Farms that are short of drivers want a tractor that tills, mows and hauls by itself. The buyer is a farm-automation integrator who fits each machine to one farm: its routes, implements and chargers. The need is for a driverless, battery-electric farm tractor without a cab. It follows satellite routes or takes commands over the mobile network. Five are built a year.

It turns on narrow headlands, shifts sideways onto a row without swinging its implement, and keeps its grip on rutted ground. People work near it: anyone at its front, sides or rear must be able to stop it by hand, even with one electrical fault. It must hold still on a slope with all power gone. It works in rain, mud and dust.

| Target | Value |
|---|---|
| Power, wheels and power take-off together | 74 kW (100 hp) |
| Traction supply | 614 V nominal |
| Site charger | GB/T 20234.3, 750 V, 50 A |
| Continuous pull, firm ground | at least 18 kN |
| Speed | at least 20 km/h |
| Work per charge, 20 kW mean battery draw | at least 4 h |
| Turning radius, outermost tyre | at most 4 m |
| Diagonal travel, body parallel | at least 20° |
| Height difference across an axle, all wheels on the ground | at least 250 mm |
| Mounted implement, ISO 730 category 2 | 1,200 kg |
| Height of the lower hitch balls | from 250 mm or less to 750 mm or more |
| Power take-off, ISO 500 type 1 | 540 rpm, at least 50 kW |
| Implement oil | four ISO 7241-A half-inch couplers |
| Trailer | 31 mm towing pin |
| Slope held without power, with implement | 20 % |
| Length, width (wheels straight), height | at most 4,800, 2,400, 2,300 mm |
| Ground clearance | at least 330 mm |
| Mass without implement | at most 4,800 kg |
| Air temperature | up to 35 °C |

The designer's answer:

## What the pull, the ruts and the implement ask

I size at the 4,800 kg limit.

- **Pull:** 18 kN plus 8 % rolling resistance (3.8 kN) is 21.8 kN. On 1,300 mm tyres that is 21.8 × 0.65 / 4 = 3.5 kN m a wheel.
- **Steering at a standstill, brakes on:** 0.7 × 11.8 kN × √(0.38²/8 + 0.18²) m = 1.85 kN m a wheel.
- **Front pivot:** half the weight, times 2.5 for jolts, is 59 kN.
- **Implement:** 11.8 kN. With its centre 0.61 m behind the balls it takes about 8 kN off the front axle, so 240 kg of ballast plates hang on the nose.

## Where drive, battery and steering go

| Choice | Taken | Rejected, and why |
|---|---|---|
| Drive | a motor in each wheel unit | One central motor: two differentials, and a driven joint at each of four wheels that steer up to 35° |
| Steering | both axles | Front axle only: about 5.5 m radius at 28° on the outer wheel, and no diagonal travel |
| Rough ground | front beam rocks ±10° on one pin, rear beam bolted | Both beams rigid: a wheel lifts in every rut. Sprung wheels: arms and springs at four driven, steered corners |
| Battery | three stacks of four modules between the axles | One layer, even two abreast: 6 × 300 mm = 1.8 m, where the tyres leave 1.1 m |

The price of the stacks is height: the middle of the pack lies about 1,030 mm above the ground.

## 3.5 kN m from a wheel that steers

A single planetary stage of 6.8:1 would ask 3,540 / 6.8 = 520 N m of the motor. Two stages in one 87-tooth ring give 6.8 × 5.14 = 35:1, so a 118 N m, 18.5 kW motor should be enough. It swings inside the axle's yoke, and its shaft runs through the hollow spindle to the gears. The second planet carrier is also the hub cover, which turns the wheel. Flank pressure in the second stage is estimated at 920 MPa and is still to be tested.

Each knuckle hangs on two 45 mm kingpins. At the peak of 7.6 kN m, drive reaction and wheel load put about 31 kN on the lower pin. With 37.5 mm from yoke face to bush centre, that bends it to about 130 MPa.

## What each axis needs and gets

| Axis | Needs | Gets |
|---|---|---|
| Wheel | 3.5 kN m | 118 N m × 35 = 4.1 kN m, rated 3.8 after losses |
| Steering | 1.85 kN m a wheel | 60/40 cylinder at 160 bar: 25.1 kN. At full lock, on levers of 115 and 221 mm, 1.9 kN m a wheel. That is 3 % over a need that rests on assumed friction: to be tested, and a larger cylinder fitted if it falls short |
| Lift | 11.8 kN of implement; about 18 kN at the raised balls, as the top link tilts a load whose centre lies 0.61 m behind them | Two 56 mm cylinders at 120 bar on 151 mm: 8.9 kN m, which is 19 kN at the raised balls; 25 kN at the full 160 bar |
| Power take-off | 884 N m | 200 N m × 5.5 = 1,100 N m, rated 1,060 (60 kW) |

One double-rod cylinder works both wheels of an axle through tie rods. The inner wheel reaches 35° and the outer 28°. This is a compromise: diagonal travel wants equal angles and opposed steering wants a larger difference, so the tyres scrub a little in both.

## Pieces for five machines a year

At this volume no die pays, so shapes come from plate, bar and cheap forming tools.

| Pieces | Material | Process and what it asks |
|---|---|---|
| Frame, axle webs, ribs | S355, 6 to 25 mm | Laser-cut and welded; the swing pin's seats are line-bored afterwards |
| Knuckles | S355, 80 mm | Flame-cut, milled from four sides; one shape for all corners |
| Hubs | S355 | Turned; bearing seats ground after the wheel flange is welded on |
| Spindles, ring gears, hub covers | 42CrMo4 | Turned, then splined, broached or drilled |
| Suns, planets | 16MnCr5 | Hobbed and case-hardened |
| Kingpin, swing and rockshaft bushes | phosphor bronze | Turned |
| Hood, deck, sides, fenders, nose, mudguards | ASA, 4 to 5 mm | Vacuum-formed, each with one direction of pull; 12 mm holes let panels float on M6 screws |
| Tail panel, battery covers | DC01, 2 mm | Laser-cut; the tail panel's corners are rolled |
| Battery bars | copper, 4 mm | Laser-cut, epoxy-coated, ends masked |

Bought: motors, inverters, battery modules, power take-off gearbox, cylinders, valves, calipers, tyres, rims, bearings, lamps and sensors.

## Stopping, cooling, and lines across the joints

Four stop buttons (nose, both fenders, tail) each open two relays. One removes torque enable; the other, through separate cables, opens the battery contactors and the valve supply. Either lets spring-applied brakes close. Behind a mounted implement or a trailer the tail button is out of reach, as a mounted implement's centre alone lies about 1.3 m behind it. Before any tractor is released to work with either, its tail must get a socket in both channels, and the implement or trailer a stop button at its own rear that plugs in there. Two things have to be worked out: how both channels close with nothing hitched, yet stay open when an implement or a trailer is hitched without its button; and how the button's lead follows the lift and the trailer's turns. The model has neither socket nor button. Holding 6,000 kg on 20 % takes 11.5 kN × 0.65 / 4 = 1.9 kN m a wheel. A 45 kN caliper gives about 2 × 0.35 × 45 × 0.18 = 5.7 kN m.

Motors and inverters are liquid-cooled. An estimated loss of 6.5 kW over 270 W/K puts the coolant 24 K above the air, at 59 °C. The battery has no cooling; how warm it gets at full draw and on charge at 35 °C has to be worked out before release.

Motor and resolver cables are clamped on the frame and cross each kingpin in a slack loop. Hoses to the front axle run on clips above the belly plate, under the battery.

## Building and servicing

1. Weld and paint the frame and axle beams.
2. Build each wheel unit on the bench, pin it into its yoke, and lift the axles in from below.
3. Fit the ballast, which covers the opening for the front pivot pin, then power take-off and hitch.
4. Lay the coolant and brake hoses that run under the battery, lower it in, then add oil, cooling and electronics.
5. Close the shell; fit mudguards and wheels last.

A wheel motor comes off inboard by four M12 screws, with the hub in place. Ring gear and carrier, hub cover and hub, and steering arm and knuckle are reamed together, so they stay pairs. A spare arm has to be reamed on its knuckle.

## Against the brief

| Target | Verdict |
|---|---|
| 74 kW | Met: 4 × 18.5 kW, shared with the power take-off |
| 614 V | Met: 12 × 51.2 V |
| Charger | Met: matching inlet, 750 V, 50 A |
| 18 kN pull | Not shown yet: 4 × 3.8 / 0.65 = 23.4 kN, less 3.8 rolling, is 19.6 kN, 9 % over on assumed losses; torque and grip to be tested. If torque is short, stronger wheel motors are needed |
| 20 km/h | Met: 108 rpm gives 26 km/h |
| 4 h at 20 kW | Met: 90 % of 105.7 kWh lasts 4.8 h |
| 4 m radius | Met: at most 3.7 m, whichever wheel's angle leads |
| 20° diagonal | Met: about 31° mean |
| 250 mm across an axle | Met: 1,720 × sin 10° = 299 mm |
| 1,200 kg implement | Met for lift: 25 kN at 160 bar against about 18; front axle load to be tested, and that of the rear tyres, about 2,200 kg each of the 2,300 they may carry |
| Ball heights | Met: 206 to 862 mm |
| Power take-off | Met: 60 kW at 540 rpm |
| Couplers, towing pin | Met: four; 31 mm |
| 20 % slope | Met by calculation; pad friction to be tested |
| Stop by hand, one fault | Not yet met behind a mounted implement or a trailer; elsewhere two channels provided; to be tested |
| Length, width, height | Met: about 4,390, 2,100, 2,060 mm |
| 330 mm clearance | 375 mm under the kingpin screws and 380 mm under the towing pin before the tyres flatten; to be measured under load. Beyond 45 mm of flattening, taller tyres must follow |
| 4,800 kg | Estimated 4,100 kg; to be weighed |
| 35 °C; rain, mud, dust | To be tested, once the battery's temperature is worked out |
| Satellite routes, mobile commands | RTK receiver and 5G modem provided; the driving software isn't in the model yet and has to be written and tested |

Trade-offs I accept:

- At full draw (160 A, 98 kW) the battery lasts about an hour.
- With the hitch raised, the controller must steer the rear wheels only while they roll; under a heavy implement they would need about 3.4 kN m each at a standstill, and the cylinder gives 1.9. This rule has still to be programmed, and the torque at a crawl measured.
- The towing jaw is welded to its bracket, so a worn jaw costs the whole bracket. Bolts above and below the jaw would need a plate that reaches 45 mm below it, to 360 mm above the ground: 15 mm lower than the kingpin screws, with only 30 mm left for the tyres to flatten. Welded, the jaw ends at 405 mm and its pin 25 mm lower, at 380 mm, which is no lower than the axles.
- The towing pin's head lies 143 mm below the power take-off's axis. A trailer's drive shaft runs above it; whether the shaft's guard clears it at full lock and over a crest is to be tested. For a mounted implement's drive shaft the bracket is unbolted.

design.py (build123d, millimetres) builds the pieces and their assembly, and ends with product, the parts list, where each made piece names the folder of its shop programs. Its other words: bodies: what moves as one, the first standing still; joins: how the copies of a body hold; joints: a tree, each at 0 in the pose drawn; stops: copies that meet at the end of a range; loops: pins that close a linkage; couples: gears, screws, belts and cables; rolls: how it runs on the floor; order: each copy with the way it comes from, and how far; show: about six seconds of the product at work; along: threaded on before the wire is fixed; yearly: how many are made in a year; spec: the ratings, loads, sizes and flows of such a product; drives: what moves each axis; tools: tool points with their payload; harnesses: wires and cables with their ends, holds and runs, cut to length; tolerances: datums, sizes and fits that matter, by piece. Part 1 of 5:

FILE: design.py
"""Cabless driverless electric tractor, 100 hp, with a motor at each wheel and four-wheel steering.

x points to the tractor's right, y forward, z up; the origin is on the ground under the rear axle."""
import collections
import contextlib
import functools
import math

from build123d import *


UP, DOWN, RIGHT, LEFT, FORE, AFT = (0, 0, 1), (0, 0, -1), (1, 0, 0), (-1, 0, 0), (0, 1, 0), (0, -1, 0)
CUT = Mode.SUBTRACT
BOTH = (-1, 1)


def sin(degrees):
    return math.sin(math.radians(degrees))


def cos(degrees):
    return math.cos(math.radians(degrees))


def tan(degrees):
    return math.tan(math.radians(degrees))


def polar(radius, degrees, centre=(0, 0)):
    return centre[0] + radius * cos(degrees), centre[1] + radius * sin(degrees)


def circle_of(diameter, count, start=0):
    return [polar(diameter / 2, start + 360 * k / count) for k in range(count)]


def corners(x, y, centre=(0, 0)):
    return [(centre[0] + i * x, centre[1] + j * y) for i in BOTH for j in BOTH]


def mirrored(points):
    """An outline from its right half."""
    return [*points, *((-p[0], *p[1:]) for p in points[::-1] if p[0])]


def gear(teeth, shift=0):
    """Tooth count, shift, root and tip diameter and backlash of a hobbed wheel."""
    return teeth, shift, MODULE * (teeth + 2 * shift - 2.5), MODULE * (teeth + 2 * shift + 2), BACKLASH


# Main sizes
WHEELBASE, TRACK, TYRE_D = 2400, 1720, 1300
AXLE_Z = TYRE_D / 2
SCRUB = 180  # kingpin to the wheel's centre plane
KING_X = TRACK / 2 - SCRUB
CRAB, STROKE = 20, {"rear": 76, "front": 85}
SWING, SWING_Z = 10, 700  # of the front axle

# Bolts are of class 10.9
# Fasteners: pitch, clearance hole, width across flats, height of head and nut
PITCH = {3: 0.5, 6: 1, 8: 1.25, 10: 1.5, 12: 1.75, 16: 2, 20: 2.5}
CLEAR = {3: 3.4, 6: 6.6, 8: 9, 10: 11, 12: 13.5, 16: 17.5, 20: 22}
HEXAGON = {6: (10, 4, 5.2), 8: (13, 5.3, 6.8), 10: (16, 6.4, 8.4), 12: (18, 7.5, 10.8), 16: (24, 10, 14.8), 20: (30, 12.5, 18)}
CIRCLIP = {25: (23.9, 1.2, 3), 35: (33, 1.5, 3.9), 55: (52, 2, 5)}  # DIN 471: groove, thickness, width
EDGE_BREAK = 0.4  # on the cut edges of plates that a hand meets.
BUSH_PRESS = 0.09  # a bronze bush is this much larger than its seat; so is its bore, which closes as it goes in

# Shell. A skin is a smooth sheet hung on a net of points (x, y, z); nets give the right half or the right-hand panel.
WALL = {"hood": 4, "deck": 4, "side": 5, "nose": 5, "fender": 5, "mudguard": 5}
SEAM, SEAM_Y, RAKE = 4, 1458, 5  # gap between panels, the joint of hood and deck, the fall of their lower edges
HOOD_Z, DECK_Z, SIDE_Z, SKIRT_Z = 1500, 1412, 940, 560  # lower edges of hood and deck at the joint, of side panel and fender
FENDER_X, FENDER_SKEW = 428, 2.5  # the fender's inner edge at the joint; it runs inward toward the tail
NOSE_Y, NOSE_H, DECK_END = 2880, 430, -335
HOOD_NET = (
    ((0, 1380, 1655), (200, 1380, 1652), (372, 1380, 1612), (424, 1380, 1490), (440, 1380, 1380)),
    ((0, 1650, 1686), (200, 1650, 1682), (375, 1650, 1628), (426, 1650, 1480), (442, 1650, 1350)),
    ((0, 2100, 1738), (200, 2100, 1732), (380, 2100, 1660), (428, 2100, 1480), (444, 2100, 1310)),
    ((0, 2550, 1755), (200, 2550, 1748), (375, 2550, 1680), (420, 2550, 1480), (438, 2550, 1270)),
    ((0, 2940, 1742), (190, 2930, 1732), (352, 2890, 1655), (400, 2870, 1470), (418, 2860, 1240)),
    ((0, 3180, 1655), (180, 3165, 1645), (325, 3110, 1595), (372, 3070, 1450), (392, 3070, 1230)),
    ((0, 3250, 1490), (175, 3238, 1485), (295, 3190, 1460), (340, 3145, 1340), (368, 3145, 1220)),
    ((0, 3270, 1210), (170, 3260, 1210), (290, 3220, 1210), (332, 3190, 1210), (366, 3185, 1190)))
DECK_NET = (
    ((0, -420, 1660), (125, -420, 1660), (170, -420, 1605), (280, -420, 1596), (345, -420, 1592), (375, -420, 1490)),
    ((0, -150, 1694), (125, -150, 1694), (185, -150, 1635), (288, -150, 1608), (360, -150, 1580), (390, -150, 1450)),
    ((0, 250, 1735), (140, 250, 1735), (220, 250, 1680), (305, 250, 1620), (368, 250, 1550), (405, 250, 1420)),
    ((0, 700, 1755), (145, 650, 1750), (240, 600, 1690), (325, 560, 1612), (385, 560, 1530), (418, 560, 1390)),
    ((0, 1000, 1712), (145, 920, 1705), (245, 830, 1668), (332, 760, 1600), (392, 760, 1520), (424, 760, 1370)),
    ((0, 1230, 1695), (145, 1130, 1688), (245, 1000, 1655), (335, 920, 1590), (398, 920, 1510), (428, 920, 1360)),
    ((0, 1310, 1652), (140, 1230, 1648), (250, 1140, 1628), (345, 1100, 1582), (406, 1100, 1510), (432, 1100, 1340)),
    ((0, 1430, 1658), (140, 1400, 1655), (260, 1380, 1640), (365, 1370, 1592), (422, 1370, 1510), (434, 1370, 1320)),
    ((0, 1560, 1672), (140, 1560, 1670), (265, 1560, 1655), (370, 1560, 1602), (428, 1560, 1510), (440, 1560, 1310)))
SIDE_NET = (
    ((410, 1390, 880), (410, 1390, 1100), (412, 1390, 1250), (415, 1390, 1360), (412, 1390, 1450), (404, 1390, 1580)),
    ((405, 1620, 880), (408, 1620, 1100), (412, 1620, 1250), (416, 1620, 1360), (417, 1620, 1440), (410, 1620, 1570)),
    ((275, 1775, 880), (325, 1785, 1100), (382, 1790, 1250), (415, 1790, 1360), (424, 1790, 1435), (424, 1790, 1560)),
    ((240, 1890, 880), (266, 1930, 1100), (314, 1980, 1260), (385, 2000, 1365), (426, 2000, 1430), (426, 2000, 1560)),
    ((258, 2250, 880), (278, 2250, 1100), (300, 2250, 1280), (350, 2250, 1375), (436, 2250, 1412), (436, 2250, 1550)),
    ((275, 2600, 880), (288, 2600, 1100), (305, 2600, 1260), (355, 2600, 1345), (430, 2600, 1382), (430, 2600, 1540)),
    ((278, 2850, 880), (305, 2850, 1100), (335, 2850, 1220), (385, 2850, 1300), (400, 2850, 1370), (402, 2850, 1540)),
    ((268, 3020, 880), (296, 3020, 1100), (325, 3020, 1220), (368, 3020, 1300), (378, 3020, 1360), (380, 3020, 1540)),
    ((230, 3160, 880), (265, 3160, 1100), (290, 3160, 1220), (322, 3160, 1300), (328, 3160, 1360), (330, 3160, 1540)))
SIDE_FRONT = ((2850, 940), (2985, 1115), (2915, 1200), (2850, 1310), (3110, 1318))  # front edge (y, z), round the grille
NOSE_NET = (  # its front
    ((0, 3130, 850), (130, 3125, 850), (235, 3105, 850), (250, 2950, 850), (262, 2740, 860)),
    ((0, 3205, 1030), (145, 3200, 1030), (258, 3178, 1030), (274, 3000, 1030), (288, 2750, 1040)),
    ((0, 3238, 1230), (160, 3232, 1230), (290, 3205, 1230), (306, 3030, 1230), (322, 2770, 1240)),
    ((0, 3242, 1440), (170, 3235, 1440), (318, 3200, 1440), (336, 3030, 1440), (352, 2790, 1450)))
FENDER_NET = (
    ((340, 1740, 480), (520, 1630, 480), (700, 1510, 480), (840, 1410, 480), (860, 1260, 480), (866, 1060, 480), (868, 860, 480)),
    ((340, 1725, 800), (520, 1610, 800), (700, 1480, 800), (840, 1370, 800), (860, 1225, 800), (866, 1050, 800), (868, 860, 780)),
    ((340, 1700, 1200), (520, 1575, 1190), (700, 1440, 1170), (838, 1305, 1150), (860, 1150, 1100), (866, 990, 1040), (868, 800, 970)),
    ((335, 1650, 1392), (520, 1520, 1400), (700, 1375, 1416), (836, 1205, 1405), (860, 1040, 1335), (866, 870, 1230), (868, 680, 1110)),
    ((320, 1130, 1440), (520, 1070, 1432), (700, 900, 1440), (836, 760, 1440), (860, 670, 1400), (866, 600, 1340), (868, 480, 1210)),
    ((300, 520, 1494), (510, 470, 1484), (700, 380, 1484), (836, 300, 1472), (860, 270, 1435), (866, 250, 1385), (868, 200, 1250)),
    ((280, 50, 1536), (500, 30, 1524), (695, 0, 1514), (834, -20, 1488), (858, -20, 1440), (864, -20, 1385), (867, -20, 1250)),
    ((270, -320, 1584), (490, -300, 1562), (690, -280, 1535), (830, -255, 1486), (856, -235, 1425), (863, -215, 1365), (866, -170, 1230)),
    ((260, -500, 1482), (480, -480, 1430), (685, -450, 1390), (828, -420, 1365), (854, -395, 1335), (862, -360, 1290), (865, -290, 1180)),
    ((255, -690, 1327), (475, -650, 1291), (680, -610, 1258), (828, -570, 1240), (853, -540, 1215), (861, -490, 1175), (864, -390, 1100)),
    ((250, -900, 1156), (470, -830, 1143), (680, -770, 1126), (828, -710, 1124), (852, -670, 1105), (860, -600, 1070), (863, -480, 1010)))
ARCH = ((985, 540), (995, 790), (938, 1005), (796, 1194), (574, 1325), (327, 1379), (70, 1387), (-175, 1368), (-355, 1315), (-490, 1258))  # (y, z)
TAIL_EDGE = ((335, -380), (460, -665), (900, -490))  # the fender's end in plan (x, y)
TRIM_SECTION = ((22, -1), (22, 6), (-4, 22), (-44, 36), (-50, 30), (-10, 8), (-4, -1))  # (out from the arch, out from the skin)
MUDGUARD_NET = tuple(  # about the wheel's centre: x along the travel, y outward
    tuple((x, y, z - drop) for y, drop in ((-205, 48), (-130, 0), (-15, -4), (100, 0), (175, 48)))
    for x, z in ((-330, 652), (-200, 716), (0, 748), (200, 716), (330, 652)))
MUDGUARD_L, MUDGUARD_W, MUDGUARD_SHIFT = 560, 320, -15
GRILLE_SLOTS, GRILLE_PITCH, GRILLE_SLOT = 4, 64, (340, 50)

# Wheel unit. z runs outward from the kingpin, x toward the middle of the tractor. Its inside
KNUCKLE_T, KNUCKLE_LUG, KNUCKLE_SHOULDER = 80, 190, 150
SHOULDER_X, LUG_X = (175, 76), (62, -55)  # the ends of its milled faces
KNUCKLE_HALF = (*((x, KNUCKLE_SHOULDER) for x in SHOULDER_X), (LUG_X[0], KNUCKLE_SHOULDER - 10, 7), *((x, KNUCKLE_LUG) for x in LUG_X), (-140, 95, 60), (-245, 72, 15))
MOTOR_D, MOTOR_L, ROTOR_D, MOTOR_FACE, MOTOR_POCKET, POCKET_Z = 260, 255, 172, 15, 266, 15.5
SPIGOT, FLANGE_PCD = 180, 215  # IEC motor flange FT215
MOTOR_BOLTS = circle_of(FLANGE_PCD, 4, 45)
SPINDLE_BOLTS = circle_of(FLANGE_PCD, 8, 22.5)
EAR_BOLTS, EAR_T = [(x, side * y) for x, y in ((140, 66), (-152, 28)) for side in BOTH], 14  # a wheel motor comes off inboard, with the hub in place
MOTOR_GLANDS = {"power": (195, 0, -100), "resolver": (195, 0, -150)}
MOTOR_PORT = (150, 155, -130)  # radius, angle above and below, z
ARM_BOLTS, ARM_DOWELS, ARM_DOWEL = ((124, -21), (124, 21)), ((91, 0), (158, 0)), (14, 40)  # (x, z) on both shoulders
CALIPER_BOLTS, BRAKE_PORT = ((-220, -45), (-220, 45)), (-260, 0, -45)
KINGPIN, KING_BUSH, KING_BUSH_L, KING_BORE_L, SENSOR_SHAFT, SENSOR_SHAFT_L = 45, 55, 42, 44, 6, 120
SENSOR_ROOT, KING_GREASE, GREASE_GROOVE = 137, KNUCKLE_LUG - KING_BUSH_L / 2 - 0.5, (1.5, 6)  # from the wheel's axis; depth and width of the groove round a bush
BEARING_BORE, BEARING_OD, BEARING_T, CONE_W, CUP_W = 80, 140, 28.25, 26, 22  # 30216
INNER_CONE, OUTER_CONE = 83, 160
SEAL_BORE, SEAL_OD, SEAL_W, SEAL_Z = 110, 150, 13, 68
SPINDLE_START, SPINDLE_FLANGE, SPINDLE_BORE, SPINDLE_SPLINE_Z, SPINDLE_THREAD, SPINDLE_END = 32, 62, 42, (178, 195), 60, 217
SUN_SEAL = (38, 52, 7)  # in the spindle: it keeps the hub's oil from the motor's flange
LOCK_TAB, TAB_SLOT = (8, 27.5), (9, 27)  # DIN 5406 MB12: width, and radius of the tab's tip and of the slot's floor
HUB_D, HUB_SHOULDER, HUB_NOSE, HUB_BORE, HUB_WEB, HUB_END = 294, 299, 176, 254, (106, 154), 334
DISC_D, DISC_T = 420, 15
DISC_BOLTS = circle_of(230, 6)
COVER_Z, COVER_FACE = 324, 356
COVER_BOLTS, COVER_DOWELS, OIL_PLUG = circle_of(274, 12, 15), circle_of(274, 4), polar(98, 90)
O_RING, O_GROOVE = (248, 3), (249.2, 327, 331)
MODULE, BACKLASH, SHIFT = 2.5, 0.12, 0.3
RING_TEETH, SPINDLE_SPLINE = 87, gear(28)
RING = (RING_TEETH, -SHIFT, 212, 222.5, -BACKLASH)  # broached: the gaps from bore to root
Stage = collections.namedtuple("Stage", "sun planet angles pin seat head bore face length")  # wheels, places of the planets, planet pin, planet
FIRST = Stage(gear(15, SHIFT), gear(36, -SHIFT), range(0, 360, 120), 25, 22, 42, 32, 22, 28)  # 6.8:1
SECOND = Stage(gear(21, SHIFT), gear(33, -SHIFT), range(45, 360, 90), 40, 36, 58, 47, 50, 50)  # 5.14:1; its flanks bear 920 MPa at 3,800 N m
SUN_SOCKET, SPINDLE_SOCKET = (SECOND.sun[0], SHIFT, 51, 55.4, 0), (28, 0, 66, 75.6, 0)
RING_OD, RING_SEAT, RING_Z = 248, 228, (176, 200, 323)
RING_DOWELS, DOWEL, DOWEL_PRESS, SENSOR_SEAT = 6, (10, 24), 0.04, SENSOR_SHAFT + 0.03
SUN_SHAFT, SUN_SHAFT_Z, SUN_KEY, SUN_KEY_Z = 30, (-39, 25, 220, 244), (8, 7, 40), -10
SECOND_SUN_Z, SUN_SPLINE, BUTTON = (246.3, 321.7), 55, 14
CARRIER_D, CARRIER_Z = 180, (251, 267)
NEEDLE_W, END_FLOAT, CUP_PRESS, PIN_PRESS = 20, 0.2, 0.04, 0.06
CUP_SEAT, SUN_LAND_END = BEARING_OD - 0.06, 46

# Wheel: tyre 14.9-26 on a rim W13 x 26
STUDS, STUD_KNURL, WHEEL_FLANGE = circle_of(350, 8, 22.5), 21, (400, 19.5)
RIM_T, RIM_BEND, WHEEL_DISC_T = 6, 12, 12
RIM_LINE = ((288, 66), (323, 106), (327, 169), (355, 175))  # (radius, from the centre plane)
VALVE = Plane((305.5, 0, 86), z_dir=(-40, 0, 35))  # on the side of the well
CARCASS = ((330, 126), (331.5, 151), (345, 163), (362, 167), (480, 196, 260), (588, 176), (614, 70))  # (radius, from the centre plane)
CAVITY = ((590, 60), (570, 135), (548, 156), (480, 164), (430, 152), (365, 130))
LUGS = 22
LUG = ((-12, -4.5, 649, 32, 45), (30, 0, 650, 46, 45), (100, 6, 645, 42, 50), (186, 11, 630, 42, 95))  # from the centre plane, lag in degrees, radius, width, depth

# Axle, about the middle of the line through its wheels
AXLE_T, AXLE_IN, AXLE_W, AXLE_END = 12, 100, 140, 620  # plate, between the webs, flanges, half length
YOKE_IN, YOKE_OUT, AXLE_TOP = 206, 256, 213
BLOCK_X = 560  # the kingpin block's inner end
TOP_LINE = ((AXLE_END, YOKE_OUT), (530, YOKE_OUT), (390, AXLE_TOP))
YOKE_LINE = ((BLOCK_X - 2, YOKE_IN), (330, 135), (330, -YOKE_IN), (BLOCK_X, -YOKE_IN))
TOP_BEND, LINER_T, YOKE_BEND = 40, 8, 70
KING_BOLTS, KING_CAP = circle_of(72, 4, 45), (96, 12)
THRUST = (45, 65, 14)  # 51109
KING_SHIM, POST_SHIM = (KINGPIN + 0.1, 62, YOKE_IN - KNUCKLE_LUG - THRUST[2]), (22, 32, 1)  # picked to suit the welded yoke and hangers
SLEEVE, SLEEVE_BORE, SLEEVE_L, SWING_PIN = 100, 70, 160, 60
SLEEVE_Z = SWING_Z - AXLE_Z
POST, POSTS = 45, ((-150, 10), (150, 10))  # tie posts through the rear beam (x, z)
PAD, PAD_X, PAD_BOLT = (110, 150, 25), 165, 35
PAD_Z = AXLE_TOP + AXLE_T + PAD[2]
ARM_T, ARM_PIN = 25, (220, -75)  # steering arm; its pin (x, z) on the wheel unit. At full lock the inner wheel stands at 35 degrees, the outer at 28
RAM_Y, RAM_Z, RAM_EYE, RAM_STROKE, RAM_BORE, RAM_ROD = 170, -KNUCKLE_SHOULDER - ARM_T / 2, 345, 230, 60, 40
RAM_SEAT, RAM_BOLTS = (380, 160, 25), corners(155, 62)
TIE_L = math.dist((RAM_EYE, RAM_Y), (KING_X + ARM_PIN[1], ARM_PIN[0]))
TIE_BAR, TIE_FLATS = 152, 36
FITTED_BOLT = (25, 53.5, 90)  # DIN 609 M24: diameter and length of the ground shank, and the whole length
RodEnd = collections.namedtuple("RodEnd", "size pitch bore ball ball_w eye eye_w shoulder reach")
ROD_END = RodEnd(24, 2, 25, 42.9, 31, 60, 22, 37, 94)  # ISO 12240-4 K25; its thread runs from shoulder to reach
STAY, STAY_AT, STAY_FOOT_T, STAY_BEND, STAY_REACH, STAY_TOP = (25, 2.5), (215, -50), 10, 65, 300, 649  # mudguard stay
STAY_LINE = [(0, 0, 0), *((x, 0, STAY_TOP - KNUCKLE_SHOULDER - STAY_FOOT_T) for x in (0, STAY_REACH))]

# Frame.
FRAME_X, FRAME_T, FRAME_TOP, FRAME_LOW, FRAME_WAIST = 220, 12, 1000, 400, 640
FRAME_IN = FRAME_X - FRAME_T
FRAME_REAR, FRAME_FRONT, END_T = -305, 3025, 25
HANGER_Y, SADDLE_T = 85.5, 20  # from the axle to each hanger
HUMP_Z, HUMP_TOP, HUMP_FOOT = 1140, 170, 340  # the sides rise over the front axle's notch: height, and half lengths
SADDLE_Z = {"rear": AXLE_Z + PAD_Z, "front": SWING_Z + (PAD_Z - SLEEVE_Z) * cos(SWING) + (PAD_X + PAD[0] / 2) * sin(SWING)}  # the front one stops the swing
SWING_BOLTS = circle_of(92, 3, 90)
FLOOR_T = 10
FLOOR_Z = FRAME_TOP + FLOOR_T
CROSS_Y, BEARER_Y, BEARER, BEARER_BOLT = (1150, 1640), (720, 1150, 1580), (760, 70, 20), 357
JUNCTION_Y, JUNCTION_Z, JUNCTION_BOLT = -230, 850, 100  # hose junction, outboard of each axle
BALLAST, BALLAST_PLATES, BALLAST_Z, BALLAST_BOLTS = (540, 290, 50), 4, 745, corners(150, 80)

# Power take-off: ISO 500 type 1. Its drive
PTO_Z, PTO_FACE, PTO_PLATE_T = SWING_Z, 275, 15
PTO_MOTOR, PTO_RATIO = (280, 340, 180), 5.5
STUB_END, STUB_SPLINE, STUB_GROOVE = 120, (28.9, 34.8, 8.6, 76), (38, 29.4, 6.8)  # spline: root, tip, width, length; locking groove: from the end, floor, radius
PTO_SHAFT, PTO_WAIST, PTO_SHAFT_L, PTO_KEY = 35, 25, 514, (10, 8, 45)
PTO_BUFFER = (28, 8)  # it takes up the shaft's end float
PTO_PORTS = ((100, 135, -297), (15, 165, -70))  # coolant in and out
GEARBOX_D, GEARBOX_FLANGE, GEARBOX_BOLTS = 200, (256, 16), circle_of(230, 4, 45)
GUARD_STRIP = mirrored([(136, -70), (136, 85), (75, 125)]), 4, 6  # the master shield of ISO 500, which reaches 80 past the stub
GUARD_END, GUARD_FLANGE_T = STUB_END + 80, 6

# Hitch, category 2 of ISO 730. Points are (y, z); angles are above the level, toward the rear.
PLATE_Y = FRAME_REAR - END_T  # the rear plate's face
ROCKSHAFT, LINK_PIVOT, RAM_PIVOT, TOP_PIVOT = (-350, 1110), (-160, 480), (-420, 480), (-420, 970)
LIFT, LIFT_RANGE, TOP_REST = 30, 75, -18
ARM_L, ARM_RAM, LIFT_ARM_X, LIFT_ARM_T = 260, 190, 201, 50
LINK_L, LINK_ROD, LINK_X, LINK_T, LINK_H = 900, 430, 277, 35, 100
LINK_LINE = ((62, 0), (500, 0), (715, 158), (855, 158))  # the crank in plan; the balls' inner faces are 825 apart
LINK_STRIP = [(x, y + LINK_T / 2) for x, y in LINK_LINE], LINK_T, 90
LINK_BALL, STABILISER_BALL = (35, 60, 41.5), (25, 50, 51.5)  # bore, diameter, width
STABILISER_X, STABILISER_EAR = 430, (335, 56)  # its front ball, on the axis of the links' pivots; its rear ball, along and out from the link
STABILISER_L = math.dist((0, STABILISER_X - LINK_X), STABILISER_EAR)
STABILISER_TRAVEL, STABILISER_SCREW = (-21, 8), 200  # shortened, it spreads the link to go on an implement's pin
LIFT_ROD_L, LIFT_EYE, FORK_L, FORK_TOP, FORK_STUD = 578, 130, 80, 100, 100  # a turnbuckle: 50 longer or shorter levels the implement
LIFT_BAR, LIFT_BAR_AT, LIFT_THREAD = (38, 358), 145, 82
HANDLE_D, HANDLE_BEND, HANDLE_LINE = 12, 18, [(0, 0, 0), (0, 0, 70), (-110, 0, 70)]
LIFT_RAM_X, LIFT_RAM_CLOSED, LIFT_RAM_STROKE, LIFT_RAM_BORE, LIFT_RAM_ROD, RAM_EYE_W = 180, 495, 240, 56, 36, 41.5
HOUSING, HOUSING_X, JOURNAL, JOURNAL_SEAT = 100, 197, 70, 80
ROCK_SPLINE, ROCK_SOCKET, ROCK_NECK = gear(24), (24, 0, 56.5, 65.6, 0), 20
TOWER_X, CHEEK_X, BRACKET_T, LIFT_SENSOR_X = 95, 26, 20, 60
RING_MAGNET, SENSOR_NOSE = (JOURNAL, 75, 10), {"Angle sensor": 7, "Lift sensor": 11.5}
PIN_GRIP, FORK_GRIP = 92, 62
TOP_LINK_L, TOP_LINK_D = 520, 42
HOOK_D, HOOK_X, HOOK_Y, HOOK_TOP, HOOK_BEND = 20, -38, -550, 1205, 30
TOW_X, TOW_FACE, TOW_PIN, TOW_JAW = 75, -730, (-840, 31), (405, 535, 100)  # the pin ends 25 below the jaw, no lower than the axles
LINCH_DROP = 5.4
TOW_FOOT, TOW_FOOT_Z = (250, 168), 482  # the bracket is bolted on: for a mounted implement's drive shaft it is taken off
TOW_FOOT_BOLTS = corners(102, 60, (0, TOW_FOOT_Z))

# Traction battery: three stacks of four modules.
MODULE_SIZE, MODULE_X, STACK_Y, TIERS = (560, 300, 180), 20, (840, 1150, 1460), 4
MODULE_RODS, POLE_X, POLE_Z = corners(255, 125), -272, (45, 135)
BATTERY_X, BATTERY_Y, BATTERY_FLOOR_T, BATTERY_WALL, BATTERY_SKIRT = 330, (665, 1635), 10, 6, 40
BATTERY_Z = FRAME_WAIST + BEARER[2] + BATTERY_FLOOR_T
STACK_TOP = BATTERY_Z + TIERS * MODULE_SIZE[2]
LID_Z = STACK_TOP + 60
COVER_SCREWS = [(y, z) for y in (BATTERY_Y[0] + 25, BATTERY_Y[1] - 25) for z in (720, 1040, 1360)]
SILL_H, SILL_SCREWS = 30, [(STACK_Y[1] + end * 150, BATTERY_Z + 18) for end in BOTH]
COVER_SEAL, LID_SEAL, FOAM_SQUEEZE = (22, 6), (16, 8), 2  # foam strips: width, thickness
COVER_X, LID_X, VENT_D, VENT_AT = BATTERY_X + COVER_SEAL[1] - FOAM_SQUEEZE, BATTERY_X + 10, 44, (1400, 1250)
LID_SCREWS = mirrored([(260, LID_Z - 26)])
WALL_STRIP = mirrored([(BATTERY_X, BATTERY_SKIRT), (BATTERY_X, 0)]), BATTERY_WALL, 6
LID_STRIP = mirrored([(BATTERY_Y[1] - STACK_Y[1], y) for y in (-BATTERY_SKIRT, 0)]), BATTERY_WALL, 6
BAR_W, BAR_T, MINUS_RUN = 25, 4, -60  # the bars are insulated with epoxy, but for their ends, which lie under caps
STACK_LINK = (0, (TIERS - 1) * MODULE_SIZE[2] + POLE_Z[1]), (STACK_Y[1] - STACK_Y[0], POLE_Z[0])
PDU_X, PDU_Y, PDU_TOP, PDU_RIM, PDU_SEAL = 285, (1100, 1490), 1574, 28, 3
PDU_Z = LID_Z + BATTERY_WALL + 0.8 * PDU_SEAL
PDU_BOLTS = [p for x, y in ((300, 110), (190, 210)) for p in corners(x, y, (0, sum(PDU_Y) / 2))]
DISCONNECT, DISCONNECT_HOLE = (STACK_Y[1], BATTERY_Z + TIERS * MODULE_SIZE[2] / 2), 62  # the service plug parts the pack in the middle

# Inverters, with the cables that hang from them.
INVERTER, INVERTER_Z, DC_Z, BUS_X = (150, 330, 200), 1385, 1510, 35
INVERTER_X, FRONT_INVERTER_X, CHARGE_X, PDU_BUS_X = (-240, -80, 80, 240), (-228, 0, 228), 100, 155
INVERTER_BOLTS = corners(55, 177)
PDU_SIGNALS = {"contactors": (55, DC_Z + 45), "charge": (165, DC_Z - 15)}  # (x, z) on the front face
INVERTER_PORTS = {"bottom": ((0, -INVERTER[1] / 2 - 15, 40), AFT), "face": ((0, -70, INVERTER[2] + 15), UP)}  # coolant
RISER_X, RISER_Y = 165, 567  # where their hoses pass the floors; y from the axle
DROP_Y = {"power": 500, "resolver": 440}  # from the axle
CABLE_D = {"power": 15, "resolver": 8, "sensor": 8, "trunk": 27, "brake": 10, "service": 15}  # bores of the clips
CLIP_Z, SENSOR_CLIP_Y = 900, {"rear": 400, "front": WHEELBASE - 400}
FLOOR_CLIPS = {"nose stop": (-22, 2690)}
BELLY_HOSES = {"Coolant feed": ("trunk", 132), "Coolant return": ("trunk", 180), "Front brakes": ("brake", -112),  # kind, and x of the clips' screws
               "Front steering B": ("service", -148), "Front steering A": ("service", -184)}
BELLY_CLIP_Y = (785, 1790)
INLET, EARTH_STUD = (1770, 790), (1770, 600)
INLET_BOLTS = corners(45, 45, INLET)

# What is bolted on the floors: its centre, and the half spacings of its four bolts.
ON_FLOOR = {"Tank base": ((240, 135), (160, 100)), "Oil pump": ((-305, 150), (70, 145)), "Valve block": ((0, -195), (195, 35)),
            "Control box": ((132, 2235), (52, 149)), "Starter battery": ((-120, 2560), (65, 115)), "Navigation computer": ((112, 2540), (65, 85)),
            "Coolant pump": ((-160, 2835), (57, 30)), "Horn": ((-10, 2840), (42, 35))}
FOOT_T, COOLER_FLANGE = 8, 4
FUSED, FUSED_Z = {"converter": (-56, -101), "valves": (-18, -101), "supply": (18, -101), "relays": (56, -101), "coolant pump": (-20, 101), "horn": (18, 101), "fan": (56, 101)}, 205  # sockets of the starter battery
TANK, TANK_T, TANK_PORTS = (280, 250, 376), 3, {"filter": (50, 0), "suction": (-75, 60)}
TANK_STRIP = [(TANK_T - TANK[0] / 2, TANK[1] / 2), (TANK[0] / 2, TANK[1] / 2), (TANK[0] / 2, -TANK[1] / 2)], TANK_T, 6
COUPLERS, COUPLER_Y = corners(27.5, 27.5, (-97.5, 1245)), -250
LIFT_HOSE, LIFT_LEAD = (140, 1040), (188, 1215)
RADIATOR_Z, RADIATOR_T, RADIATOR_BOLTS, FAN_BOLTS, RADIATOR_PORTS = 1200, 100, corners(205, 110), corners(118, 118), ((-160, 140), (160, -135))
PUMP_AXIS, PUMP_OUTLET, RETURN_RISER, COOLANT_CAP = RADIATOR_Z + RADIATOR_PORTS[1][1] - FLOOR_Z, (26, 40), (100, 2818), (150, 3038)

# Vehicle controller.
CONTROL, CONTROL_WALL, CONTROL_EARS = (276, 140, 50), 12, 320
CONTROL_SCREWS = corners(132, 40)
BOARD, BOARD_Y, BOARD_LIFT = (240, 80, 1.6), 14, 8
BOARD_HOLES = [(x, y) for x in (-115, -39, 39, 115) for y in (-20, 35)]
SOCKETS = {"nose stop": ("LOOP_A", "STOP_A", "LOOP_B", "STOP_B"), "relays": ("COIL_P", "FAN_N", "PUMP_N", "HORN_N", "MAIN", "GND"),  # J1 to J9, with their nets
           "supply": ("+12V", "GND"), "navigation": ("NAV_P", "GND", "CAN_H", "CAN_L"), "steering sensor": ("+5V", "GND", "ANGLE", None), "contactors": ("MAIN", "GND"),
           "stops": ("KEY", "LOOP_A", "KEY", "LOOP_B"), "bus": ("BUS_P", "GND", "ENABLE", "CAN_H", "CAN_L", None), "body": ("LAMP_P", "KEY", "TAIL_N", "WORK_N")}
SOCKET_X = {name: 26 * (k - 4) for k, name in enumerate(SOCKETS)}
PEG = {"navigation": 6.6, "contactors": 6.6, "supply": 8.6}  # from the edge to the peg of a Mini-Fit or Mega-Fit header
GLAND_Z, THIN_CABLE, COAX = 24, 6.5, 5

# Tail panel and the sides of the rear bay
SHEET, BAY_X, TAIL_Y, TAIL_BEND, TAIL_END, TAIL_TAPER = 2, 430, -283, 158, -65, 8
TAIL_Z = (900, 1390, 1490, 1575)  # lower edge, and the upper edge at its ends, corners and middle
TAIL_STRIP = mirrored([(BAY_X, TAIL_END), (BAY_X, TAIL_Y)]), SHEET, TAIL_BEND
BAY_SIDE, TAIL_SCREWS = (-56, 290, 960, 1405), [(x, 1452) for x in (-55, 0, 55)]
TAIL_STOP, TAIL_LIDAR_Z, LIDAR_PLATE_T = (-255, 1305), 1608, 5

# Ribs under the shell: their right halves, as corners (x, z) and fixings (skin, x, z).
RIB_T, TAB, TAB_REACH, CUSHION, SQUEEZE = 6, (80, 30, 6), 30, 6, 1
SEALING_WASHER, PANEL_HOLE = (6.2, 22, 3), 12  # a panel floats 3 each way on its screws, for the welded tabs' scatter and for heat
STAND_OFF = TAB[2] + CUSHION - SQUEEZE
RIB_Y = {"tail": -60, "rear": 610, "skirt": 1100, "front": WHEELBASE - 610, "hood": 2778, "nose": 2985}
RIBS = {
    "tail": ((BAY_X - SHEET - STAND_OFF, FLOOR_Z), (BAY_X - SHEET - STAND_OFF, 1410, 8), (790, 1440, 5), ("fender", 760, None), ("fender", 470, None), (330, 1505, 10),
             ("deck", 270, None), (200, 1612, 30), (90, 1640, 30)),
    "rear": ((FRAME_X, FLOOR_Z), (335, 1150, 40), (335, 1330, 40), (500, 1375, 100), (790, 1390, 5), ("fender", 760, None), ("fender", 480, None), (365, 1445, 10),
             ("deck", 310, None), (200, 1645, 30), (90, 1680, 30)),
    "skirt": ((FRAME_X, 470), (800, 575, 10), ("fender", None, 610), (FRAME_X, 630)),
    "front": ((FRAME_X, FLOOR_Z), ("side", None, 1070), (345, 1250, 100), ("side", None, 1400), (370, 1520, 40), ("hood", 290, None), (130, 1660, 100)),
    "hood": ((FRAME_X, FLOOR_Z), ("side", None, 1060), (285, 1220, 100), ("side", None, 1345), (350, 1480, 100), ("hood", 270, None), (130, 1670, 100)),
    "nose": ((FRAME_X, FLOOR_Z), ("nose", None, 1060), ("nose", None, 1260), (250, 1385, 30))}
TAIL_FIXING_Z, FLOOR_FIXING = (1100, 1340), (245, 250, FLOOR_Z + 30)
RIB_STAYS = {"Rear stay": ("tail", "rear", 200, 1592), "Middle stay": ("rear", "front", 160, 1605), "Front stay": ("front", "hood", 200, 1600)}
RIB_STAY_D, LOOM_HOLE, LAMP_HOLE = 16, (122, 1610), (620, 1460)
BOW_Y, BOW_X = (-90, 60), 140

# Lamps, aerials and switches. Each has an M22 x 1.5 stem, with a gasket outside and a nut inside
STEM, STEM_L, GASKET = 22, 24, 4
TAIL_LAMP, LIGHT_BAR, LIGHT_BAR_AT, WORK_LAMP = (230, 175, 30), (150, 28, 14), (183, 1548), (200, 70, 35)
LAMP_BEND, LAMP_BRACKET = 4, (3, 60, 92, 105)  # thickness, width, run down the fender, drop
POST_H, POST_FOOT, POST_LIFT, POST_SLOPE, CAMERA_D, CAMERA_Y, WORK_LAMP_X = 182, 120, 1.5, 2.5, 104, 2305, 72
CAMERA_HEAD = (-10, 76)
POST_SLEEVE, POST_BRIDGE = (38, 135, 16), (430, 80)  # outside, length and thread of the sleeve
FITTINGS = (  # piece, skin, side, place (x, y, z)
    ("Tail lamp", "fender", -1, (688, -432, None)), ("Tail lamp", "fender", 1, (688, -432, None)),
    ("Short aerial", "fender", -1, (450, 51, None)), ("Long aerial", "fender", -1, (650, 1098, None)),
    ("Satellite aerial", "deck", 1, (0, -15, None)), ("Key switch", "deck", -1, (None, 810, 1510)), ("Camera post", "hood", 1, (0, CAMERA_Y, None)),
    ("Satellite aerial", "hood", 1, (0, 2990, None)), ("Lidar", "nose", 1, (0, None, 1255)),
    ("Stop button", "nose", 1, (140, None, 1255)), *(("Stop button", "fender", side, (None, 1430, 1100)) for side in BOTH))
FILLERS, FILLER_D = {"deck": (290, 135, None), "hood": (COOLANT_CAP[0] + 10, COOLANT_CAP[1] + 10, None)}, 80  # plugged holes over the oil and coolant caps.

# Hoses, with their outside diameters.
HOSES = {"coolant": ("EPDM coolant hose DN12, black", 18), "brake": ("hydraulic hose DN5, black", 10), "service": ("hydraulic hose DN8, black", 14),
         "trunk": ("EPDM coolant hose DN19, black", 27), "main": ("EPDM coolant hose DN25, black", 33),
         "pressure": ("hydraulic hose DN16, black", 25), "return": ("hydraulic hose DN19, black", 28), "suction": ("suction hose DN32, black", 42)}
# Free lengths of the harnesses, from each end or hold to the next.
CUT_LENGTHS = {
    "Left rear motor": [230, 860], "Left rear resolver": [280, 665], "Right rear motor": [230, 890], "Right rear resolver": [280, 685],
    "Left front motor": [230, 895], "Left front resolver": [280, 690], "Right front motor": [230, 865], "Right front resolver": [280, 670],
    "Oil pump feed": [380], "PTO feed": [410], "Converter feed": [180], "Left rear feed": [380], "Right rear feed": [380], "Left front feed": [180],
    "Right front feed": [180], "PTO motor": [280], "PTO resolver": [310], "Oil pump motor": [390], "Oil pump resolver": [390], "Interlock": [490],
    "Charge lead": [775], "Charge signals": [770], "Earth lead": [125], "Bus 1": [48, 695], "Bus 2": [230], "Bus 3": [230], "Bus 4": [740], "Bus 5": [945],
    "Bus 6": [150], "Bus 7": [150], "Bus 8": [150], "Bus 9": [575], "Supply": [63, 360], "Relays": [48, 315], "Converter output": [670], "Fan": [310],
    "Coolant pump": [195], "Horn": [255], "Valve supply": [565, 535, 405, 385, 555, 580], "Navigation": [62, 455], "Contactors": [62, 830, 545],
    "Nose stop": [48, 410, 835], "Steering sensor": [48, 600, 695], "Rear steering sensor": [880, 730], "Lift sensor": [630], "Camera": [875], "Lidar": [860],
    "Rear lidar": [880, 470, 405, 445, 490, 635], "Stop loom": [48, 745, 530, 405, 170, 180, 565, 865, 1075, 515, 950], "Front aerial": [740],
    "Aerial loom": [690, 240, 480, 515, 705, 230, 315, 705, 725, 755, 430], "Body lead": [48, 770, 480, 515, 98],
    "Lamp loom": [110, 445, 112, 112, 440, 585, 600, 710, 425, 940, 435, 535], "Left rear coolant return": [705], "Left rear coolant feed": [795],
    "Left rear brake": [785], "Right rear coolant return": [805], "Right rear coolant feed": [830], "Right rear brake": [785],
    "Right front coolant return": [715], "Right front coolant feed": [805], "Right front brake": [785], "Left front coolant return": [805],
    "Left front coolant feed": [865], "Left front brake": [785], "Coolant feed": [655, 760, 1135, 1265], "Coolant return": [660, 760, 1135, 1205],
    "Front brakes": [650, 750, 1025, 1130], "Rear inverter feed": [1075], "Rear inverter link 1": [260], "Rear inverter link 2": [260],
    "Rear inverter link 3": [260], "PTO coolant feed": [415], "PTO coolant return": [615], "Front inverter feed": [1065], "Front inverter return": [1085],
    "Front inverter link": [590], "Pump outlet": [308], "Radiator inlet": [695], "Radiator outlet": [45], "Suction": [740], "Pressure": [247],
    "Oil return": [630], "Brakes": [200], "Rear steering A": [815], "Rear steering B": [895], "Front steering A": [705, 750, 1025, 630],
    "Front steering B": [700, 750, 1025, 710], "Left lift": [545], "Right lift": [545]}


# ---------------------------------------------------------------- features

def bearing_of(a, b):
    """The direction from a to b, in degrees."""
    return math.degrees(math.atan2(b[1] - a[1], b[0] - a[0]))


def meet(a, reach_a, b, reach_b, side):
    """The joint of two links that are pinned at a and b, left (1) or right (-1) of the line from a to b."""
    span = math.dist(a, b)
    return polar(reach_a, bearing_of(a, b) + side * math.degrees(math.acos((reach_a ** 2 + span ** 2 - reach_b ** 2) / (2 * reach_a * span))), a)


def outline(points):
    """A sketch through corners (x, y), or (x, y, radius) where they are rounded."""
    with BuildSketch() as sketch:
        Polygon(*(p[:2] for p in points), align=None)
        for radius in sorted({p[2] for p in points if p[2:]}):
            fillet([v for v in sketch.vertices() if any(p[2:] == (radius,) and math.dist((v.X, v.Y), p[:2]) < 1e-4 for p in points)], radius)
    return sketch.sketch


def rounded(x0, x1, y0, y1, radius):
    return [(x0, y0, radius), (x1, y0, radius), (x1, y1, radius), (x0, y1, radius)]


def strip(points, thickness, radius):
    """The corners of a bent strip that lies right of a line through the points; radius is inside the bends."""
    ways = [bearing_of(a, b) for a, b in zip(points, points[1:])]
    near, far = [], []
    for point, before, after in zip(points, [ways[0], *ways], [*ways, ways[-1]]):
        turn = (after - before + 180) % 360 - 180
        radii = [(radius,), (radius + thickness,)][::1 if turn > 0 else -1] if abs(turn) > 1e-6 else [(), ()]
        near.append((*point, *radii[0]))
        far.append((*polar(thickness / cos(turn / 2), before + turn / 2 - 90, point), *radii[1]))
    return near + far[::-1]


def half_section(steps, lead=0.5):
    """A section to revolve about z, from (diameter, z) corners; square outside corners get a lead-in chamfer."""
    ring = [Vector(d / 2, z) for d, z in steps]
    sense = sum(a.cross(b).Z for a, b in zip(ring, ring[1:] + ring[:1]))
    points = []
    for before, corner, after in zip(ring[-1:] + ring[:-1], ring, ring[1:] + ring[:1]):
        a, b = corner - before, after - corner
        if lead and corner.X and a.cross(b).Z * sense > 0 and abs(a.dot(b)) < 1e-6 and min(a.length, b.length) > 2.6 * lead:
            points += [corner - a.normalized() * lead, corner + b.normalized() * lead]
        else:
            points.append(corner)
    return Plane.XZ * outline([(p.X, p.Y) for p in points])


def stepped(z, *lands):
    """Corners from z onward along lands (diameter, z at its end)."""
    return [corner for (d, end), start in zip(lands, [z, *(land[1] for land in lands)]) for corner in ((d, start), (d, end))]


def bored(bore, steps):
    return [(bore, steps[0][1]), *steps, (bore, steps[-1][1])]


def plate(points, thickness, z=0, mode=Mode.ADD):
    extrude(Pos(0, 0, z) * outline(points), thickness, dir=UP, mode=mode)


def block(x0, x1, y0, y1, z0, z1):
    return Solid.make_box(x1 - x0, y1 - y0, z1 - z0, Plane((x0, y0, z0)))


def rods(diameter, length, points, along=UP, mode=Mode.ADD):
    add([Solid.make_cylinder(diameter / 2, length, Plane(Vector(p), z_dir=along)) for p in points], mode=mode)


def holes(diameter, points):
    """Through holes along z."""
    with Locations(*points):
        Cylinder(diameter / 2, 4000, mode=CUT)


def tapped(size, depth, points, along=DOWN, pitch=None):
    """Blind tapped holes, drilled three pitches deeper."""
    pitch = pitch or PITCH[size]
    rods(size - pitch, depth + 3 * pitch, points, along, CUT)
    rods(size, depth, points, along, CUT)


def hexagon(flats, height, z=0, mode=Mode.ADD):
    plate(circle_of(flats / cos(30), 6), height, z, mode)


def flanks(teeth, shift, root, tip, play):
    """Three points on each involute flank; the first tooth is centred on +x."""
    base = MODULE * teeth * cos(20)
    involute = lambda d: math.degrees(math.tan(a := math.acos(min(base / d, 1))) - a)
    half = math.degrees((math.pi / 2 + 2 * shift * tan(20) - play / MODULE) / teeth) + involute(MODULE * teeth)
    sizes = [root, (root + tip) / 2, tip]
    return [[polar(d / 2, 360 * k / teeth - side * (half - involute(d))) for d in sizes[::side]] for k in range(teeth) for side in (1, -1)]


def toothed(teeth, shift, root, tip, play):
    sides = flanks(teeth, shift, root, tip, play)
    return Wire([edge for flank, following in zip(sides, sides[1:] + sides[:1]) for edge in (Edge.make_three_point_arc(*flank), Edge.make_line(flank[-1], following[0]))])


def hob(form, z0, z1):
    """Cuts the gaps of a wheel or spline."""
    teeth, shift, root, tip, play = form
    extrude(Pos(0, 0, z0) * Face(Wire.make_circle(tip / 2 + 1), [toothed(teeth, shift, root, tip + 0.4, play)]), z1 - z0, dir=UP, mode=CUT)


def broach_outline(teeth, shift, bore, root, play):
    return toothed(teeth, shift, bore - 0.4, root, play)


def broach(form, z0, z1):
    extrude(Pos(0, 0, z0) * Face(broach_outline(*form)), z1 - z0, dir=UP, mode=CUT)


# ---------------------------------------------------------------- standard parts

def make_bolt(size, length):
    flats, head, _ = HEXAGON[size]
    with BuildPart() as bolt:
        hexagon(flats, head)
        rods(size, length, [(0, 0)], DOWN)
        chamfer(bolt.edges().sort_by(Axis.Z)[0], 0.6)
    return bolt.part


def make_button_screw(size, length):
    with BuildPart() as screw:
        revolve(half_section([(0, -length), (size, -length), (size, 0), (1.75 * size, 0), (1.75 * size, 0.1 * size), (1.4 * size, 0.36 * size), (0.85 * size, 0.55 * size), (0, 0.55 * size)], 0), Axis.Z)
        hexagon(size * 2 / 3, size, 0.15 * size, CUT)
    return screw.part


def make_nut(size, flats, height):
    with BuildPart() as nut:
        hexagon(flats, height)
        holes(size, [(0, 0)])
    return nut.part


def make_ring(bore, outside, height):
    """A washer, gasket, seal, needle bearing or, without a bore, a dowel."""
    with BuildPart() as ring:
        revolve(half_section(bored(bore, stepped(0, (outside, height)))), Axis.Z)
    return ring.part


def make_circlip(shaft):
    groove, thickness, width = CIRCLIP[shaft]
    with BuildPart() as clip:
        rods(groove + 2 * width, thickness, [(0, 0)])
        holes(groove - 0.3, [(0, 0)])  # it grips the groove's floor
        add(block(0, shaft, -1.5, 1.5, 0, thickness), mode=CUT)
    return clip.part


def make_key(width, height, length):
    with BuildPart() as key:
        with BuildSketch():
            SlotOverall(length, width)
        extrude(amount=height)
    return key.part


def ball_seat(diameter):
    Sphere(diameter / 2 + 0.03, rotation=(0, 0, 180), mode=CUT)


def make_rod_end(reach):
    with BuildPart() as eye:
        Cylinder(ROD_END.eye / 2, ROD_END.eye_w)
        rods(ROD_END.size, reach - ROD_END.ball / 2, [(ROD_END.ball / 2, 0)], RIGHT)
        ball_seat(ROD_END.ball)
    return eye.part


def make_ball(bore, diameter, width):
    """The ball of a joint; it has collars where it is wider than round."""
    with BuildPart() as ball:
        Sphere(diameter / 2)
        if math.hypot(bore, width) > diameter:
            Cylinder(bore / 2 + 4, width)
        Box(diameter + 2, diameter + 2, width, mode=Mode.INTERSECT)
        holes(bore + 0.02, [(0, 0)])
    return ball.part


def make_fitted_bolt():
    shank, plain, length = FITTED_BOLT
    with BuildPart() as bolt:
        hexagon(36, 15)
        revolve(half_section(bored(0, stepped(-length, (24, -plain), (shank, 1)))), Axis.Z)
    return bolt.part


def make_grommet(hole, sheet):
    """A push-in grommet: a tapered barb, a waist that fills the hole, and a flange."""
    with BuildPart() as grommet:
        barb = [(hole - 2, -3), (hole + 1.6, 0)]
        revolve(half_section(bored(hole - 6, barb + stepped(0, (hole + 0.4, sheet), (hole + 8, sheet + 3))), 0), Axis.Z)
    return grommet.part


def make_battery_vent():
    with BuildPart() as vent:
        add(make_grommet(VENT_D, SHEET))
        rods(VENT_D + 4, 2, [(0, 0, SHEET + 3)])  # the flap that lifts
    return vent.part


def make_filler_plug():
    with BuildPart() as plug:
        revolve(half_section([(FILLER_D - 12, -14), (FILLER_D - 2, -14), *stepped(-10, (FILLER_D + 0.4, 0), (FILLER_D + 10, 6)), (0, 6), (0, 2), (FILLER_D - 12, 2)], 1), Axis.Z)
        add(block(-15, 15, -2, 2, 5, 18))  # pull tab
    return plug.part


def make_tube_plug():
    with BuildPart() as plug:
        revolve(half_section(bored(0, stepped(-12, (STAY[0] - 2 * STAY[1] + 0.4, 0), (STAY[0], 4))), 1), Axis.Z)
    return plug.part


def make_grease_nipple():
    with BuildPart() as nipple:
        revolve(half_section(bored(0, stepped(-5.5, (10, 0), (4.5, 6.5), (6.5, 10.5)))), Axis.Z)
        hexagon(11, 3)
    return nipple.part


# ---------------------------------------------------------------- shell

def blend(poles, t):
    """The point at t, 0 to 1, of the cubic spline that hangs on these poles."""
    spans = len(poles) - 3
    knots = [0, 0, 0, *range(spans + 1), spans, spans, spans]
    k = min(max(int(t * spans), 0), spans - 1)
    near = list(poles[k:k + 4])
    for level in (1, 2, 3):
        for j in range(3, level - 1, -1):
            share = (t * spans - knots[k + j]) / (knots[k + j + 4 - level] - knots[k + j])
            near[j] = tuple(a + (b - a) * share for a, b in zip(near[j - 1], near[j]))
    return near[3]


def whole(net):
    """A symmetric net from its right half."""
    return tuple(tuple((-x, y, z) for x, y, z in row[:0:-1]) + row for row in net)


def raked(z):
    """A plane through the hood's joint at height z that falls toward the nose."""
    return Plane((0, SEAM_Y, z), x_dir=(1, 0, 0), z_dir=(0, sin(RAKE), cos(RAKE)))


# Each skin: its net, and the plane on which it is formed (z is the pull).
SKINS = {
    "hood": (whole(HOOD_NET), raked(HOOD_Z)),
    "deck": (whole(DECK_NET), raked(DECK_Z)),
    "side": (SIDE_NET, Plane.YZ),
    "nose": (whole(NOSE_NET), Plane((0, NOSE_Y, HOOD_Z - SEAM - (NOSE_Y - SEAM_Y) * tan(RAKE)), x_dir=(-1, 0, 0), z_dir=(0, cos(RAKE), -sin(RAKE)))),
    "fender": (FENDER_NET, Plane((FENDER_X, SEAM_Y, 0), x_dir=(sin(FENDER_SKEW), cos(FENDER_SKEW), 0), z_dir=(cos(FENDER_SKEW), -sin(FENDER_SKEW), 0))),
    "mudguard": (MUDGUARD_NET, Plane.XY)}


def skin_point(skin, u, v):
    """A point of the skin, its two tangents and its outward normal."""
    net, plane = SKINS[skin]
    at, du, dv = (Vector(blend([blend(row, b) for row in net], a)) for a, b in ((u, v), (u + 1e-4, v), (u, v + 1e-4)))
    du, dv = (du - at) * 1e4, (dv - at) * 1e4
    normal = du.cross(dv).normalized()
    return at, du, dv, normal * math.copysign(1, normal.dot(plane.z_dir))


@functools.cache
def skin_grid(skin):
    net = SKINS[skin][0]
    rows, columns = 3 * len(net) - 3, 3 * len(net[0]) - 3
    steps = sorted([*range(rows + 1), *(0.25, 0.6, 1.5) * (skin in ("fender", "side"))])  # closer where these two start out long and flat
    return [[(i / rows, j / columns, *skin_point(skin, i / rows, j / columns)) for j in range(columns + 1)] for i in steps]


@functools.cache
def skin_face(skin, depth=0):
    """The skin as a face on its forming plane, depth under the outside."""
    plane = SKINS[skin][1]
    flat = lambda p: Vector(p.dot(plane.x_dir), p.dot(plane.y_dir), p.dot(plane.z_dir))
    lines = [Edge.make_spline([flat(p[2] - p[5] * depth - plane.origin) for p in row], parameters=list(range(len(row)))) for row in skin_grid(skin)]
    return Shell.make_loft([Wire([line]) for line in lines]).face()


@functools.cache
def on_skin(skin, x, y, z):
    """The tangent plane, z outward, where the skin has the two coordinates that aren't None."""
    (i, a), (j, b) = [(k, c) for k, c in enumerate((x, y, z)) if c is not None]
    u, v = min((p for row in skin_grid(skin) for p in row), key=lambda p: math.hypot(tuple(p[2])[i] - a, tuple(p[2])[j] - b))[:2]
    for _ in range(12):
        at, du, dv, normal = (tuple(w) for w in skin_point(skin, u, v))
        turn = du[i] * dv[j] - du[j] * dv[i]
        u += ((a - at[i]) * dv[j] - (b - at[j]) * dv[i]) / turn
        v += ((b - at[j]) * du[i] - (a - at[i]) * du[j]) / turn
    across = Vector(1, 0, 0) - Vector(normal) * normal[0] if abs(normal[1]) > 0.8 else Vector(0, 1, 0).cross(Vector(normal))
    return Plane(at, x_dir=across, z_dir=normal)


def formed(skin, blank, holes=()):
    """The wall of a skin within a blank, drilled square to the skin at (plane, diameter)."""
    local = SKINS[skin][1].location.inverse()
    with BuildPart() as panel:
        add(blank)
        add(Solid.extrude(skin_face(skin), (0, 0, -2000)), mode=Mode.INTERSECT)
        add(Solid.extrude(skin_face(skin, WALL[skin]), (0, 0, -2000)), mode=Mode.SUBTRACT)
        if holes:
            add([Solid.make_cylinder(d / 2, 50, Plane(local * plane.location).offset(-25)) for plane, d in holes], mode=Mode.SUBTRACT)
    return panel.part


def make_hood():
    return formed("hood", block(-600, 600, SEAM / 2, 2000, 0, 600), panel_holes("hood"))


def make_rear_deck():
    joint = -(HOOD_Z - DECK_Z) * sin(RAKE) - SEAM / 2
    return formed("deck", block(-600, 600, DECK_END - SEAM_Y, joint, 0, 600), panel_holes("deck"))


def side_outline():
    """The side panel seen from the side (y, z)."""
    top = lambda y: (y, HOOD_Z - SEAM - (y - SEAM_Y) * tan(RAKE))
    with BuildSketch() as outline:
        Polygon((SEAM_Y, SIDE_Z), *SIDE_FRONT, top(SIDE_FRONT[-1][0]), top(SEAM_Y), align=None)
        fillet([v for v in outline.vertices() if SIDE_Z + 1 < v.Y < SIDE_FRONT[-1][1] - 1], 16)
    return outline.sketch


def side_panel(side):
    with BuildPart() as panel:
        add(formed("side", Solid.extrude(side_outline().face(), (0, 0, 600)), panel_holes("side", side)))
        if side < 0:
            mirror(about=Plane.YZ, mode=Mode.REPLACE)
    return panel.part


def make_left_side_panel():
    return side_panel(-1)


def make_right_side_panel():
    return side_panel(1)

def grille():
    """The air slots in the nose, seen along its pull."""
    with BuildSketch() as slots:
        with Locations([(0, -168 - GRILLE_PITCH * k) for k in range(GRILLE_SLOTS)]):
            SlotOverall(*GRILLE_SLOT)
    return slots.sketch


def make_nose():
    slots = grille()
    with BuildPart() as nose:
        add(formed("nose", block(-500, 500, -NOSE_H, 0, 0, 500), panel_holes("nose")))
        extrude(slots, 500, mode=Mode.SUBTRACT)
    return nose.part


def arch_points():
    """The wheel arch on the fender's skin."""
    return [on_skin("fender", None, y, z).origin for y, z in ARCH]


def arch_opening():
    """The wheel arch seen along the fender's pull."""
    flat = [tuple(SKINS["fender"][1].to_local_coords(p))[:2] for p in arch_points()]
    with BuildSketch() as opening:
        with BuildLine():
            Spline(*flat)
            Polyline(flat[-1], (-2500, flat[-1][1]), (-2500, flat[0][1]), flat[0])
        make_face()
    return opening.sketch


def fender(side):
    local = SKINS["fender"][1].location.inverse()
    opening = arch_opening()
    with BuildPart() as blank:
        add(block(-2400, 400, SKIRT_Z, 1700, 0, 600))
        extrude(opening, 600, dir=(0, 0, 1), mode=Mode.SUBTRACT)
        with BuildSketch(Plane(local)):
            Polygon((TAIL_EDGE[-1][0] + 200, TAIL_EDGE[-1][1]), *TAIL_EDGE[::-1], (0, TAIL_EDGE[0][1]), (0, -1200), (TAIL_EDGE[-1][0] + 200, -1200), align=None)
        extrude(amount=1800, mode=Mode.SUBTRACT)
    with BuildPart() as panel:
        add(formed("fender", blank.part, panel_holes("fender", side)))
        if side < 0:
            mirror(about=Plane.YZ, mode=Mode.REPLACE)
    return panel.part


def make_left_fender():
    return fender(-1)


def make_right_fender():
    return fender(1)


def arch_trim(side):
    """A rubber flare profile, bonded along the wheel arch."""
    arch = Edge.make_spline(arch_points())
    sections = []
    for k in range(15):
        at, along = arch @ (0.012 + 0.068 * k), arch % (0.012 + 0.068 * k)
        out = Vector(0, along.Z, -along.Y).normalized()
        seat = on_skin("fender", None, at.Y + 10 * out.Y, at.Z + 10 * out.Z)
        out = along.cross(seat.z_dir).normalized()
        sections.append(Wire.make_polygon([seat.origin + out * (a - 10) + seat.z_dir * b for a, b in TRIM_SECTION]))
    with BuildPart() as trim:
        add(Solid.make_loft(sections))
        if side < 0:
            mirror(about=Plane.YZ, mode=Mode.REPLACE)
    return trim.part


def make_left_arch_trim():
    return arch_trim(-1)


def make_right_arch_trim():
    return arch_trim(1)


def make_mudguard():
    return formed("mudguard", block(-MUDGUARD_L / 2, MUDGUARD_L / 2, MUDGUARD_SHIFT - MUDGUARD_W / 2, MUDGUARD_SHIFT + MUDGUARD_W / 2, 500, 800), panel_holes("mudguard"))


# ---------------------------------------------------------------- wheel unit

def knuckle_outline():
    return [*KNUCKLE_HALF, *((x, -y, *r) for x, y, *r in KNUCKLE_HALF[::-1])]


def make_knuckle():
    with BuildPart() as knuckle:
        plate(knuckle_outline(), KNUCKLE_T, -KNUCKLE_T / 2)
        rods(MOTOR_POCKET, KNUCKLE_T, [(0, 0, POCKET_Z)], DOWN, CUT)
        holes(SPIGOT, [(0, 0)])
        for end in BOTH:
            rods(KING_BUSH, KING_BORE_L, [(0, end * KNUCKLE_LUG)], (0, -end, 0), CUT)
        mouths = lambda e: e.is_closed and (e.radius == SPIGOT / 2 or abs(e.arc_center.Y) > KNUCKLE_LUG - 1 or e.arc_center.Z < 1 - KNUCKLE_T / 2)
        chamfer(knuckle.edges().filter_by(GeomType.CIRCLE).filter_by(mouths), 1)
        for end in BOTH:
            rods(SENSOR_SEAT, KING_BORE_L, [(0, end * SENSOR_ROOT)], (0, end, 0), CUT)
            rods(10, KNUCKLE_T / 2, [(0, end * KING_GREASE)], DOWN, CUT)  # grease nipple
            tapped(16, 30, [(x, end * KNUCKLE_SHOULDER, z) for x, z in ARM_BOLTS], (0, -end, 0))
            rods(ARM_DOWEL[0] - DOWEL_PRESS, ARM_DOWEL[1] / 2 + 3, [(x, end * KNUCKLE_SHOULDER, z) for x, z in ARM_DOWELS], (0, -end, 0), CUT)
        holes(16, SPINDLE_BOLTS)
        tapped(12, 24, [(*p, -KNUCKLE_T / 2) for p in EAR_BOLTS], UP)
        holes(CLEAR[16], CALIPER_BOLTS)
    return knuckle.part


def kingpin_bush_section():
    outside, (depth, width) = KING_BUSH + BUSH_PRESS, GREASE_GROOVE
    lands = (outside, (KING_BUSH_L - width) / 2), (KING_BUSH - 2 * depth, (KING_BUSH_L + width) / 2), (outside, KING_BUSH_L)
    return half_section(bored(KINGPIN + BUSH_PRESS, stepped(0, *lands)), 1)


def make_kingpin_bush():
    """Grease runs round its groove, and through four holes to the middle of the journal."""
    with BuildPart() as bush:
        revolve(kingpin_bush_section(), Axis.Z)
        for way in (RIGHT, FORE, LEFT, AFT):
            rods(4, KING_BUSH, [(0, 0, KING_BUSH_L / 2)], way, CUT)
    return bush.part


def rotor_steps(length, diameter, gap=0):
    """A motor's rotor from its resolver to its hollow shaft end, with the two ball bearings; the flange face is z = 0."""
    return stepped(-length - 15 - gap, (40 + 2 * gap, 5 - length - gap), (90 + gap / 10, 25 - length + gap), (56 + 2 * gap, 50 - length - gap),
                   (diameter + 2 * gap, gap - 55), (56 + 2 * gap, -30 - gap / 10), (90 + gap / 10, gap / 10 - 10), (50 + gap, 5))


def motor_case(diameter, length, rotor):
    inside = rotor_steps(length, rotor, 0.5)
    revolve(half_section([(0, -length - 25), *stepped(-length - 25, (110, -length), (diameter - 24, 25 - length), (diameter, 0), (SPIGOT - 0.05, 5)), *inside[::-1], (0, inside[0][1])], 1), Axis.Z)


def motor_rotor(length, diameter, bore, key):
    with BuildPart() as rotor:
        revolve(half_section(bored(0, rotor_steps(length, diameter))), Axis.Z)
        rods(bore, 60, [(0, 0, -54.2)], UP, CUT)
        add(block(0, bore / 2 + 3.3, -key / 2, key / 2, -54.2, 6), mode=CUT)
    return rotor.part


def make_wheel_motor():
    with BuildPart() as motor:
        motor_case(MOTOR_D, MOTOR_L, ROTOR_D)
        for x, y in EAR_BOLTS[1::2]:
            plate(rounded(*sorted((x * 0.7, x + math.copysign(16, x))), -y - 16, y + 16, 14), EAR_T, -KNUCKLE_T / 2 - EAR_T - MOTOR_FACE)
        holes(CLEAR[12], EAR_BOLTS)
        add(block(110, 175, -50, 50, -195, -80))
        for (x, y, z), gland in zip(MOTOR_GLANDS.values(), (30, 18)):
            rods(gland, 25, [(x, y, z - MOTOR_FACE)], LEFT)
        for side in BOTH:
            rods(22, 25, [(*polar(MOTOR_PORT[0], side * MOTOR_PORT[1]), MOTOR_PORT[2] - MOTOR_FACE)], (*polar(-1, side * MOTOR_PORT[1]), 0))
    return motor.part
